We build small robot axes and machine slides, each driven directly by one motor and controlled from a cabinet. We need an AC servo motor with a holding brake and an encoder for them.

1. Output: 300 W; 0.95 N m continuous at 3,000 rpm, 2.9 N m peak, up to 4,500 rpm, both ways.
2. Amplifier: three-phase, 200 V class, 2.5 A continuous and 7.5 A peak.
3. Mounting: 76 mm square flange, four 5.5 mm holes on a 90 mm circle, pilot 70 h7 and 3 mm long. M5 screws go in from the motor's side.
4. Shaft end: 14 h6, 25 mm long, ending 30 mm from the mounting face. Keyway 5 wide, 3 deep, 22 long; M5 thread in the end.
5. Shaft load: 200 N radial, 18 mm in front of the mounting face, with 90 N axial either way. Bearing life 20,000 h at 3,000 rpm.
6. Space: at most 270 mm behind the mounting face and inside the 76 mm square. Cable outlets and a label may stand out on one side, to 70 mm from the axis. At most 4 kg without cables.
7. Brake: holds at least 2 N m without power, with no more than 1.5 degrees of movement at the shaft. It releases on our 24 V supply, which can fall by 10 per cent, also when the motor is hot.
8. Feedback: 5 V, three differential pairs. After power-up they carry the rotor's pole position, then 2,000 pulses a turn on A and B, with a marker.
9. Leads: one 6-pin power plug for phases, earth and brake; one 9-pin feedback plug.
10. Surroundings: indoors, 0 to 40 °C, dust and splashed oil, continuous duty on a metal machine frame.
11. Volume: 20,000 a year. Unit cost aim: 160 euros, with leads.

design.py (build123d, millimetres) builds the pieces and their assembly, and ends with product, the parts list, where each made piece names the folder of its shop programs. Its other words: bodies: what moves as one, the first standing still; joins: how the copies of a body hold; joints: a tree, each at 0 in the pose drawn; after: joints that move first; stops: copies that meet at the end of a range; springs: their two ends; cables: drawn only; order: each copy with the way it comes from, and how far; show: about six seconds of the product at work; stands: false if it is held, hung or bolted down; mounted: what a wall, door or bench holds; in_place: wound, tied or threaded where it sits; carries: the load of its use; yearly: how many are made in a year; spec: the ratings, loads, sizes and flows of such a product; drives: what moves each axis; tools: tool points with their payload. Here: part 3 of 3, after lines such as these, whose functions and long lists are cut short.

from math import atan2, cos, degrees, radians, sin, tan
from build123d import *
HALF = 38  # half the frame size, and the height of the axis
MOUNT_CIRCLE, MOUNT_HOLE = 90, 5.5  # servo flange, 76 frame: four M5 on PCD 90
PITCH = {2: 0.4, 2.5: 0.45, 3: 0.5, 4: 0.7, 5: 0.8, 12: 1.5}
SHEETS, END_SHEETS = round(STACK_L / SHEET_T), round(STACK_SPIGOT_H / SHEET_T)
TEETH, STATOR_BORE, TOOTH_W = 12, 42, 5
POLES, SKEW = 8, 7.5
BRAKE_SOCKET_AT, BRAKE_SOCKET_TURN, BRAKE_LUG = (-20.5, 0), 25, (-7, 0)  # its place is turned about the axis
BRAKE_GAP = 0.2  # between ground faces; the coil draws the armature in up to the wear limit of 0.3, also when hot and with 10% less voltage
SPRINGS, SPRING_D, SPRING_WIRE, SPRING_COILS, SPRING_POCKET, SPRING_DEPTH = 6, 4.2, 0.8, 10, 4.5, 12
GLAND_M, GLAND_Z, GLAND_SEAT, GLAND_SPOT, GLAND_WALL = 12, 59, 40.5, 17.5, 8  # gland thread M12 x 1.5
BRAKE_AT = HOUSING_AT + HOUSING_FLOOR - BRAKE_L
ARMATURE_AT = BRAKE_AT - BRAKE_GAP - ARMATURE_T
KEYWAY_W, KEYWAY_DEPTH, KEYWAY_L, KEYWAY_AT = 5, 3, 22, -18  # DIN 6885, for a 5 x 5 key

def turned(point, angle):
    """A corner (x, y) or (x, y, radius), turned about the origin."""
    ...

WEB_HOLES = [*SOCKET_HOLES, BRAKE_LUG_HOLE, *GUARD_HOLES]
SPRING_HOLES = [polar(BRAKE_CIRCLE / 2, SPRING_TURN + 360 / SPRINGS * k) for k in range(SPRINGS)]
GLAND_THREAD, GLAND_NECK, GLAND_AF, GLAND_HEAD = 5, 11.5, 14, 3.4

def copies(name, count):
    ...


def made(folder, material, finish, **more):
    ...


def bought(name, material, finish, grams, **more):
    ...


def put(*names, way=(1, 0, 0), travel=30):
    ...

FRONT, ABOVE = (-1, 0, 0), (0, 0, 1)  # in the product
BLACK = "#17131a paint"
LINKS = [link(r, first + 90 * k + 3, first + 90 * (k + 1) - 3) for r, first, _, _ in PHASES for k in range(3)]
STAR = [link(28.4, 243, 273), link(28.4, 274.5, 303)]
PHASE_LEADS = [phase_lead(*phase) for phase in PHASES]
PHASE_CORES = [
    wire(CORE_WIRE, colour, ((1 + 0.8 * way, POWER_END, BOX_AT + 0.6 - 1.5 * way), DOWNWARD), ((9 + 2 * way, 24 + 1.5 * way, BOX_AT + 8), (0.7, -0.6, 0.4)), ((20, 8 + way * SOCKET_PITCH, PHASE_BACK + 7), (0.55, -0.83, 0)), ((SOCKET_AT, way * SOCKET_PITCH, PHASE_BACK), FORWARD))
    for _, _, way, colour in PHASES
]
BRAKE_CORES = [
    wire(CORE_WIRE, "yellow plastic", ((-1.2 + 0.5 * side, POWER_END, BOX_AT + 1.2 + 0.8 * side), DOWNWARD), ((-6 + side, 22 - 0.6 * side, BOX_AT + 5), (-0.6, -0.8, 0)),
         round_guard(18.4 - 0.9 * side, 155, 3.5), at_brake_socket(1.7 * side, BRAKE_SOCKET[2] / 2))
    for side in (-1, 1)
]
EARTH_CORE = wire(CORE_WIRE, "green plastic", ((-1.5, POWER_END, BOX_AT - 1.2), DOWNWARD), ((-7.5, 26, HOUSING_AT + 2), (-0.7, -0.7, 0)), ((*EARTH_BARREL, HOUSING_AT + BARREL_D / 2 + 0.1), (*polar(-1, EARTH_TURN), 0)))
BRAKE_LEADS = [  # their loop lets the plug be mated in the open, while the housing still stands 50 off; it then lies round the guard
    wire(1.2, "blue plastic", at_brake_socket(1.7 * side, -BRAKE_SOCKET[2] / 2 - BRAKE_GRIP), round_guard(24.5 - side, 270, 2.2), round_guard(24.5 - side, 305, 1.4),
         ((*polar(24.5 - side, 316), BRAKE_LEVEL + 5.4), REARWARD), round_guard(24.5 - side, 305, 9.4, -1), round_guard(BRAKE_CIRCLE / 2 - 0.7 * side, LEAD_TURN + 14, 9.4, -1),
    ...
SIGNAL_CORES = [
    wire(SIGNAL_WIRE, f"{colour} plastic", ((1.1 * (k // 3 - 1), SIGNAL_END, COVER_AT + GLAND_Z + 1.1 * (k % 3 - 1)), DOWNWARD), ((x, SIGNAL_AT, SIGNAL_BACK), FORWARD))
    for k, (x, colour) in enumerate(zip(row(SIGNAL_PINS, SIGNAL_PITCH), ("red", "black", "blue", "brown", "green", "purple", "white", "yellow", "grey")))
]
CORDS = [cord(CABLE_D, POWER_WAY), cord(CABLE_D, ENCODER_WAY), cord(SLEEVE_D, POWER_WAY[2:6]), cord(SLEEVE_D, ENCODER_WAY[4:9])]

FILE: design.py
GLAND_THREADS = [{"male": True, "d": GLAND_M, "pitch": PITCH[GLAND_M], "from": [0, 0, 0], "to": [0, 0, -GLAND_THREAD]}]
SHEET_COPIES, MAGNETS = copies("Stator lamination", SHEETS), copies("Magnet", 2 * POLES)
SPRING_COPIES, END_COPIES = copies("Brake spring", SPRINGS), copies("End lamination", 2 * END_SHEETS)
IRON_COPIES = END_COPIES[:END_SHEETS] + SHEET_COPIES + END_COPIES[END_SHEETS:]

product = {
    "name": "AC servo motor, 300 W, with brake and encoder",
    "yearly": 20000,
    "pieces": {
        "Front bracket": made("front_bracket", "aluminium A380", BLACK),
        "Rear bracket": made("rear_bracket", "aluminium A380", BLACK),
        "Brake housing": made("brake_housing", "aluminium A380", BLACK),
        "Encoder cover": made("encoder_cover", "aluminium A380", BLACK),
        "Lead box": made("lead_box", "aluminium A380", BLACK),
        "Box gasket": made("box_gasket", "foam", "black rubber"),
        "Cover gasket": made("cover_gasket", "silicone", "#d8d0ae rubber"),
        "Rating plate": made("rating_plate", "PET", "#3a4a9c plastic"),
        "Stator lamination": made("stator_lamination", "electrical steel M400-50A", "#1f1a1d paint"),  # only the outside of the bonded stack is painted
        "Slot liner": made("slot_liner", "PET", "#e8e4d4 plastic"),
        "Slot wedge": made("slot_wedge", "PET", "#e8e4d4 plastic"),
        "End lamination": made("end_lamination", "electrical steel M400-50A", "steel"),
        "Lead guard": made("lead_guard", "PBT-GF30 V0", "black plastic"),
        "End insulator": made("end_insulator", "PBT-GF30 V0", "black plastic"),
        "Shaft": made("shaft", "steel C45", "bright steel"),
        "Rotor core": made("rotor_core", "sintered steel", "steel"),  # this and the magnet body are carbon-free, soft-magnetic iron
        "Balance ring": made("balance_ring", "stainless steel 304", "stainless steel"),
        "Magnet body": made("magnet_body", "sintered steel", "steel"),
        "Armature": made("armature", "mild steel S235", "steel"),
        "Fixed plate": made("fixed_plate", "mild steel S235", "steel"),
        "Disc carrier": made("disc_carrier", "steel DC01", "steel"),
        "Brake hub": made("brake_hub", "sintered steel", "steel"),
        "Brake spacer": made("brake_spacer", "free-cutting steel 11SMnPb30", "steel"),
        "Brake spring": made("brake_spring", "spring steel", "spring steel"),
        "Spring plate": made("spring_plate", "stainless spring steel 301", "stainless steel", flexible=True),
        "Encoder base": made("encoder_base", "aluminium A380", "aluminium"),
        "Encoder hub": made("encoder_hub", "stainless steel 303", "stainless steel"),
        "Dust ring": made("dust_ring", "PBT-GF30", "black plastic"),
        "Detector board": made("detector_board", "FR4", "green"),
        "Main board": made("main_board", "FR4", "green"),
        "Coil": bought("enamelled copper wire 0.55 mm, 0.61 over the enamel, class F, 34 turns, 2.1 A", "copper", "copper", 11),  # only the wire is bought; it is wound on the tooth
        "Magnet": bought("sintered NdFeB N38SH arc segment, 28 x 12 x 3", "neodymium", "nickel", 6),
        "Magnet band": bought("aramid cord, wound wet in epoxy resin", "aramid cord", "#c9a43a plastic", 7),
        "Brake coil": bought("potted brake coil 24 V 13 W, 1200 turns of 0.265 mm, class F", "copper", "#b0402a plastic", 80),
        "Lining": bought("resin-bonded friction lining 46 x 30 x 2.5", "phenolic", "#5a3a28 plastic", 4.5),  # drawn as ground on the bonded disc; it comes 0.2 thicker
        "Lead tube": bought("glass-epoxy tube 4 x 3 x 18, class F", "glass-epoxy", "#c9c08a plastic", 0.2),
        "Code disc": bought("chrome-on-glass code disc 34 x 14 x 1, 2000 lines with index and pole tracks", "glass", "clear", 1.9),
        "Detector": bought("six-channel encoder opto-ASIC 5 V with glass mask: push-pull cells, comparators with hysteresis, lamp control, 400 kHz, to 120 C", "epoxy", "black plastic", 0.15),
        "Lamp": {"bought": "LED 3", "finish": "clear"},  # infrared, rated to 100 C
        "Board link": bought("stacking pin header 1x10, 1.27 mm pitch", "brass", "black plastic", 0.3),
        "Signal socket": bought("9-way board socket, 1.5 mm pitch, keyed, 1 A, to 105 C", "PA66", "#ece6d2 plastic", 0.3),
        "Signal plug": bought("9-way crimp plug, 1.5 mm pitch, keyed, 1 A, to 105 C", "PA66", "#ece6d2 plastic", 0.3),
        "Phase socket": bought("3-way panel socket, 4.2 mm pitch, keyed, 300 V 9 A", "PA66", "#ece6d2 plastic", 1.8),
        "Phase plug": bought("3-way crimp plug, 4.2 mm pitch, keyed, 300 V 9 A", "PA66", "#ece6d2 plastic", 1.2),
        "Brake socket": bought("2-way socket with screw lug, keyed, 50 V 3 A", "PA66", "#ece6d2 plastic", 0.8),
        "Brake plug": bought("2-way crimp plug, keyed, 50 V 3 A", "PA66", "#ece6d2 plastic", 0.5),
        "Earth terminal": bought("crimp ring terminal M4, bare, 0.5-1.5 mm2", "copper, tinned", "tin", 0.6),
        "Power gland": bought("low brass cable gland M12 x 1.5, cable 3 to 7 mm", "brass", "nickel", 8, threads=GLAND_THREADS),
        "Encoder gland": bought("brass cable gland M12 x 1.5, cable 3 to 7 mm", "brass", "nickel", 20, threads=GLAND_THREADS),
        "Cable tie": bought("cable tie 2.5 x 100, nylon, 80 N", "pa66", "black plastic", 0.3, flexible=True),
        "Power plug": bought("round cable plug, 6 pins with earth, keyed, 250 V 10 A", "zinc", "nickel", 35),
        "Encoder plug": bought("round cable plug, 9 pins, screened, keyed, 50 V 1 A", "zinc", "nickel", 30),
        "Front bearing outer": {"bought": "BEARING 6202"},
        "Front bearing inner": {"bought": "BEARING 6202"},
        "Rear bearing outer": {"bought": "BEARING 6201"},
        "Rear bearing inner": {"bought": "BEARING 6201"},
        "Encoder bearing outer": {"bought": "BEARING 6801"},  # with clearance C3, for the press fit of its inner ring
        "Encoder bearing inner": {"bought": "BEARING 6801"},
        "Shaft seal": bought("rotary shaft seal 15 x 30 x 7, type AS, FKM", "rubber", "black rubber", 8.2),  # drawn as fitted; free, its case is 0.25 over and its lip 1 under
        "Dust seal": bought("rotary shaft seal 11 x 17 x 4, springless, greased, FKM", "rubber", "black rubber", 1),  # drawn as fitted; free, its case is 0.2 over and its lip 0.5 under
        "Bearing shim": bought("shim ring 25 x 35 x 0.5, steel, DIN 988, picked from 0.4 to 0.7 in steps of 0.02", "steel", "bright steel", 1.8),
        "Gap shim": bought("shim ring 18.6 x 20.9 x 0.3, stainless, picked from 0.1 to 0.5 in steps of 0.01", "stainless steel", "stainless steel", 0.17),
        "Bore circlip": bought("bore circlip DIN 472 35 x 1.5, groove 37 x 1.6", "spring steel", "blackened spring steel", 3.3),
        "Front circlip": bought("shaft circlip DIN 471 15 x 1, groove 14.3 x 1.1", "spring steel", "blackened spring steel", 0.7),
        "Circlip": bought("shaft circlip DIN 471 12 x 1, groove 11.5 x 1.1", "spring steel", "blackened spring steel", 0.5),
        "Wave washer": bought("wave spring washer for bearing 6201, 31.6 x 26.4 x 0.4, 50 N", "spring steel", "bright steel", 0.74, flexible=True),
        "Encoder wave washer": bought("wave spring washer for bearing 6801, 20.6 x 17 x 0.2, 15 N", "spring steel", "bright steel", 0.17, flexible=True),
        "Core key": bought("parallel key DIN6885 A 5 x 5 x 56, steel C45", "steel C45", "bright steel", 10.7),
        "Hub key": bought("parallel key DIN6885 A 4 x 4 x 10, steel C45", "steel C45", "bright steel", 1.15),
        "Earth washer": {"bought": "DIN137 M4"},
        "Stack pin": bought("slotted spring pin ISO 13337 5 x 70, light duty, 10.4 kN", "spring steel", "oiled spring steel", 3.6, flexible=True),
        "Tie bolt": {"bought": "ISO4762 M4x100"},
        "Housing screw": {"bought": "ISO4762 M4x60"},
        "Plate screw": {"bought": "ISO4762 M4x20"},
        "Brake screw": {"bought": "ISO4762 M4x12"},
        "Centre screw": {"bought": "ISO4762 M4x25"},
        "Cover screw": {"bought": "ISO4762 M3x14", "finish": "blackened steel"},
        "Box screw": {"bought": "ISO10642 M3x8", "finish": "blackened steel"},
        "Earth screw": {"bought": "ISO7045 M4x8"},
        "Spring plate screw": {"bought": "ISO7045 M3x6"},
        "Socket screw": {"bought": "ISO7045 M2.5x5"},
        "Board screw": {"bought": "ISO7045 M2x6"},
        "Detector screw": {"bought": "ISO7045 M2x4"},
    },
    "bodies": {
        "frame": ["Front bracket-1"],
        "rotor": [
            "Shaft-1", "Core key-1", *copies("Rotor core", 2), *MAGNETS, "Magnet band-1", *copies("Balance ring", 2), "Front bearing inner-1", "Front circlip-1", "Rear bearing inner-1",
            "Hub key-1", "Brake hub-1", *copies("Circlip", 3),
            "Disc carrier-1", *copies("Lining", 2),  # the disc also floats along the hub's teeth, by half the brake's gap
            "Encoder hub-1", *copies("Encoder bearing inner", 2), "Code disc-1", "Centre screw-1",
        ],
        "armature": ["Armature-1"],
    },
    # Every screw but the earth screw has thread locker, which also seals the lead box's two threads; the housings' metal joints have liquid gasket.
    "joins": [
        *[[a, b, "glue"] for a, b in zip(IRON_COPIES, IRON_COPIES[1:])],  # bonding varnish, baked
        *[[pin, SHEET_COPIES[0], "press"] for pin in copies("Stack pin", 2)],  # they grip every square sheet
        ["End insulator-1", IRON_COPIES[0], "glue"], ["End insulator-2", IRON_COPIES[-1], "glue"],  # impregnating varnish
        *[[name, "End insulator-2", "glue"] for name in copies("Coil", TEETH)],
        *[[a, b, "glue"] for a, b in zip(copies("Slot wedge", TEETH), copies("Slot liner", TEETH))],
        *[[name, "Shaft-1", "press"] for name in (*copies("Rotor core", 2), "Front bearing inner-1", "Rear bearing inner-1")],
        *[[name, f"Rotor core-{k // POLES + 1}", "glue"] for k, name in enumerate(MAGNETS)],
        *[[f"Balance ring-{k}", f"Rotor core-{k}", "glue"] for k in (1, 2)],
        ["Magnet band-1", "Magnet-1", "glue"],
        ["Shaft seal-1", "Front bracket-1", "press"], ["Dust seal-1", "Brake housing-1", "press"],
        ["Brake hub-1", "Shaft-1", "glue"],  # retaining compound, which also fills the play of the key
        ["Bore circlip-1", "Front bracket-1", "snap"], ["Front circlip-1", "Shaft-1", "snap"],
        ["Circlip-1", "Shaft-1", "snap"], ["Circlip-2", "Shaft-1", "snap"], ["Circlip-3", "Encoder hub-1", "snap"],
        *[[name, "Disc carrier-1", "glue"] for name in copies("Lining", 2)],
        ["Brake coil-1", "Magnet body-1", "glue"], ["Lead tube-1", "Fixed plate-1", "glue"],
        # The encoder's outer rings are bonded while the wave washer spreads them and both are pushed to one side of their seat,
        # so the adhesive sets with the pair under its preload and the disc parallel to the mask.
        *[[name, "Encoder base-1", "glue"] for name in copies("Encoder bearing outer", 2)],
        *[[name, "Encoder hub-1", "press"] for name in copies("Encoder bearing inner", 2)],
        ["Code disc-1", "Encoder hub-1", "glue"], ["Dust ring-1", "Encoder base-1", "glue"], ["Dust ring-1", "Main board-1", "glue"],
        ["Detector-1", "Detector board-1", "solder"], ["Board link-1", "Detector board-1", "solder"],
        ["Board link-1", "Main board-1", "solder"], ["Lamp-1", "Main board-1", "solder"], ["Signal socket-1", "Main board-1", "solder"],
        # The plugs are held by their sprung contacts and latches
        ["Signal plug-1", "Signal socket-1", "press"], ["Phase plug-1", "Phase socket-1", "press"], ["Brake plug-1", "Brake socket-1", "press"],
        ["Rating plate-1", "Front bracket-1", "glue"],
    ],
    "joints": [
        {"name": "brake", "type": "slide", "on": "frame", "moves": "armature", "at": [ARMATURE_AT, 0, HALF], "axis": [1, 0, 0], "range": [0, BRAKE_GAP]},
        {"name": "shaft", "type": "hinge", "on": "frame", "moves": "rotor", "at": [0, 0, HALF], "axis": [1, 0, 0], "after": {"brake": BRAKE_GAP}},
    ],
    "stops": [
        {"joint": "brake", "at": 0, "between": ["Armature-1", "Lining-2"]},
        {"joint": "brake", "at": BRAKE_GAP, "between": ["Armature-1", "Magnet body-1"]},
    ],
    "springs": [{"copy": name, "from": ["frame", [BRAKE_AT + SPRING_DEPTH, x, HALF + y]], "to": ["armature", [BRAKE_AT - BRAKE_GAP, x, HALF + y]]} for name, (x, y) in zip(SPRING_COPIES, SPRING_HOLES)],
    "drives": [
        {"joint": "shaft", "by": ["Coil-1", "Magnet-1"], "rated": 0.95, "peak": 2.9, "speed": 27000, "brake": True},  # 0.47 N m an ampere; 3000 rpm rated, 4500 at most
    ],
    "tools": [{"on": "Shaft-1", "at": [KEYWAY_AT, 0, HALF], "payload_kg": 20}],  # the radial load that the shaft is rated for
    # Motor rail: three phases, 200 V, 2.1 A rated and 6.4 A peak, from the amplifier by the power plug and the power cable (0.75 mm2 cores) to the phase plug (9 A) and the twelve coils.
    # Earth: the power cable's green core, on a locked screw of its own in the rear bracket's bare face; the stack's ground shoulders, its pins, bare joints and screws bond the rest.
    # Brake rail: 24 V, 0.54 A, from the brake relay by two cores of the power cable to the brake plug and the brake coil; without current the springs close the brake.
    # Encoder rail: 5 V, 0.2 A, from the amplifier by the encoder plug and the encoder cable to the signal plug and the main board, which feeds lamp and detector;
    #   after every power-up or dip under 4.5 V its three RS-422 pairs lie open for 60 ms, return U, V, W for 0.6 s and A, B, Z from then on; the ninth pin is the screen.
    # Breaker, contactor, amplifier with its overload trip, the brake's fused supply, relay and varistor, and the stop button are in the machine's cabinet:
    #   the stop button opens contactor and brake relay.
    "cables": [*CORDS, *PHASE_CORES, *BRAKE_CORES, EARTH_CORE, *BRAKE_LEADS, *PHASE_LEADS, *LINKS, *STAR, *SIGNAL_CORES],

    "order": [
        {"group": "stator", "steps": [
            {"put": IRON_COPIES[:1]}, *[put(name, travel=2) for name in IRON_COPIES[1:]],
            put(*copies("Stack pin", 2), travel=70), put(*copies("Slot liner", TEETH), travel=70),
            put("End insulator-1", way=FRONT, travel=10), put("End insulator-2", travel=10), {"put": copies("Coil", TEETH), "in_place": "wound"},
            put(*copies("Slot wedge", TEETH), travel=72),
        ]},
        {"group": "rotor", "steps": [
            {"put": ["Shaft-1"]}, put("Balance ring-1", travel=170), put("Core key-1", way=ABOVE, travel=15), put("Rotor core-1", travel=170), put(*MAGNETS[:POLES], travel=170),
            put("Rotor core-2", travel=140), put(*MAGNETS[POLES:], travel=140), put("Balance ring-2", travel=115), {"put": ["Magnet band-1"], "in_place": "wound"},
        ]},
        # The bonded disc is ground on both faces before it goes into the brake.
        {"group": "disc", "steps": [{"put": ["Disc carrier-1"]}, put("Lining-1", way=FRONT, travel=5), put("Lining-2", travel=5)]},
        # The plate screws are tightened with the disc centred on a mandrel in the magnet body's bore, and the springs keep it there; the gap is gauged now.
        {"group": "brake", "steps": [
            {"put": ["Magnet body-1"]}, put("Brake coil-1", way=FRONT, travel=20), put(*SPRING_COPIES, way=FRONT, travel=15), put(*copies("Brake spacer", 3), way=FRONT, travel=14),
            put("Armature-1", way=FRONT, travel=14), put("@disc", way=FRONT, travel=12), put("Fixed plate-1", way=FRONT, travel=8), put(*copies("Plate screw", 3), way=FRONT, travel=22),
            put("Lead tube-1", way=FRONT, travel=24),
        ]},
        {"group": "housing", "steps": [{"put": ["Brake housing-1"]}, put("@brake", way=FRONT, travel=60), put(*copies("Brake screw", 3), travel=22)]},
        {"group": "detector", "steps": [{"put": ["Detector board-1"]}, put("Detector-1", travel=15), put("Board link-1", travel=5)]},
        {"group": "board", "steps": [{"put": ["Main board-1"]}, put("Signal socket-1", travel=5), put("Lamp-1", way=FRONT, travel=6)]},
        # Each bearing is pressed on by a sleeve on its inner ring, so that no force goes through the balls; the glass comes last.
        {"group": "code wheel", "steps": [
            {"put": ["Encoder hub-1"]}, put("Encoder bearing outer-2", "Encoder bearing inner-2", way=FRONT, travel=16), put("Encoder wave washer-1", way=FRONT, travel=12),
            put("Encoder bearing outer-1", "Encoder bearing inner-1", way=FRONT, travel=10), put("Circlip-3", way=FRONT, travel=6), put("Code disc-1", travel=18),
        ]},
        # With the disc turning under the station's lamp, the detector board is shifted until A and B lie 90 degrees apart; its screws then lock it.
        {"group": "encoder", "steps": [
            {"put": ["Encoder base-1"]}, put("Gap shim-1", travel=26), put("@detector", travel=15), put("@code wheel"), put(*copies("Detector screw", 2), travel=24),
            put("Dust ring-1", travel=20), put("@board", travel=16), put(*copies("Board screw", 3), travel=15),
            put("Spring plate-1", way=FRONT, travel=5), put("Spring plate screw-1", "Spring plate screw-2", way=FRONT, travel=8),
        ]},
        # The stator goes over the rotor in a jig that holds the shaft between its centres against the magnets' pull.
        {"put": ["Front bracket-1"]},
        put("Front bearing outer-1", "Front bearing inner-1"), put("Bearing shim-1", travel=20), put("Bore circlip-1", travel=20), put("@rotor", travel=70),
        put("Front circlip-1", way=FRONT, travel=40), put("Shaft seal-1", way=FRONT, travel=40), put("@stator", travel=180),
        put("Rear bearing outer-1", "Rear bearing inner-1", travel=110), put("Wave washer-1", travel=100), put("Rear bracket-1", travel=115), put(*copies("Tie bolt", 4), travel=105),
        put("Circlip-1", travel=78), put("Hub key-1", way=ABOVE, travel=10), put("Brake hub-1", travel=78), put("Circlip-2", travel=65),
        put("Phase socket-1", travel=12), put("Brake socket-1", travel=8), put("Lead guard-1", travel=90), put(*copies("Socket screw", len(WEB_HOLES)), travel=24),
        # Each cable is threaded through its gland and its box or cover before its cores are crimped; the brake plug comes with the housing, on its leads
        put("Phase plug-1", travel=8), put("Brake plug-1", way=(0, *turned((0, -1), BRAKE_SOCKET_TURN)), travel=5.5), put("Earth terminal-1", travel=8), put("Earth washer-1", travel=8), put("Earth screw-1", travel=12),
        # The housing goes on with the coil off and is piloted by the spigot; the free shaft is turned until the hub's teeth slip into the disc.
        put("@housing", travel=95), put(*copies("Housing screw", 4), travel=65), put("Dust seal-1"),
        put("Box gasket-1", way=ABOVE, travel=5), put("Lead box-1", way=ABOVE, travel=8), put(*copies("Box screw", 2), way=ABOVE, travel=14), put("Power gland-1", way=ABOVE, travel=8),
        # Current in the winding holds the released rotor on a pole; the hub is turned by its hexagon to the edge of U, and held while the centre screw is tightened.
        put("@encoder"), put("Spring plate screw-3", "Spring plate screw-4", travel=40), put("Signal plug-1", travel=6), put("Centre screw-1"),
        put("Cover gasket-1", travel=50), put("Encoder cover-1", travel=50), put(*copies("Cover screw", 4), travel=80), put("Encoder gland-1", way=ABOVE, travel=8),
        put("Rating plate-1", way=ABOVE, travel=5), put("Power plug-1", "Encoder plug-1", travel=20), {"put": ["Cable tie-1"], "in_place": "tied"},
    ],
    "show": [
        {"move": {"brake": BRAKE_GAP}, "seconds": 0.5},
        {"move": {"shaft": 90}, "seconds": 0.8},
        {"move": {"shaft": -90}, "seconds": 1},
        {"move": {"shaft": 1080}, "seconds": 2.4, "steady": True},
        {"move": {"shaft": 720}, "seconds": 1},
        {"move": {"brake": 0}, "seconds": 0.5},
    ],
    "carries": [{"on": ["Shaft-1"], "newtons": 200}],
    "stands": False,  # in use it is bolted on by its flange; off the machine it lies on its flat side
    "mounted": ["Front bracket-1"],
    "spec": {
        "grams": 3600,
        "volts": 200,
        "watts": 300,
        "mates": [["Front bracket-1", f"PCD {MOUNT_CIRCLE}"]],
        "loads": [{"joint": "shaft", "newton_metres": 2.9}],
    },
}
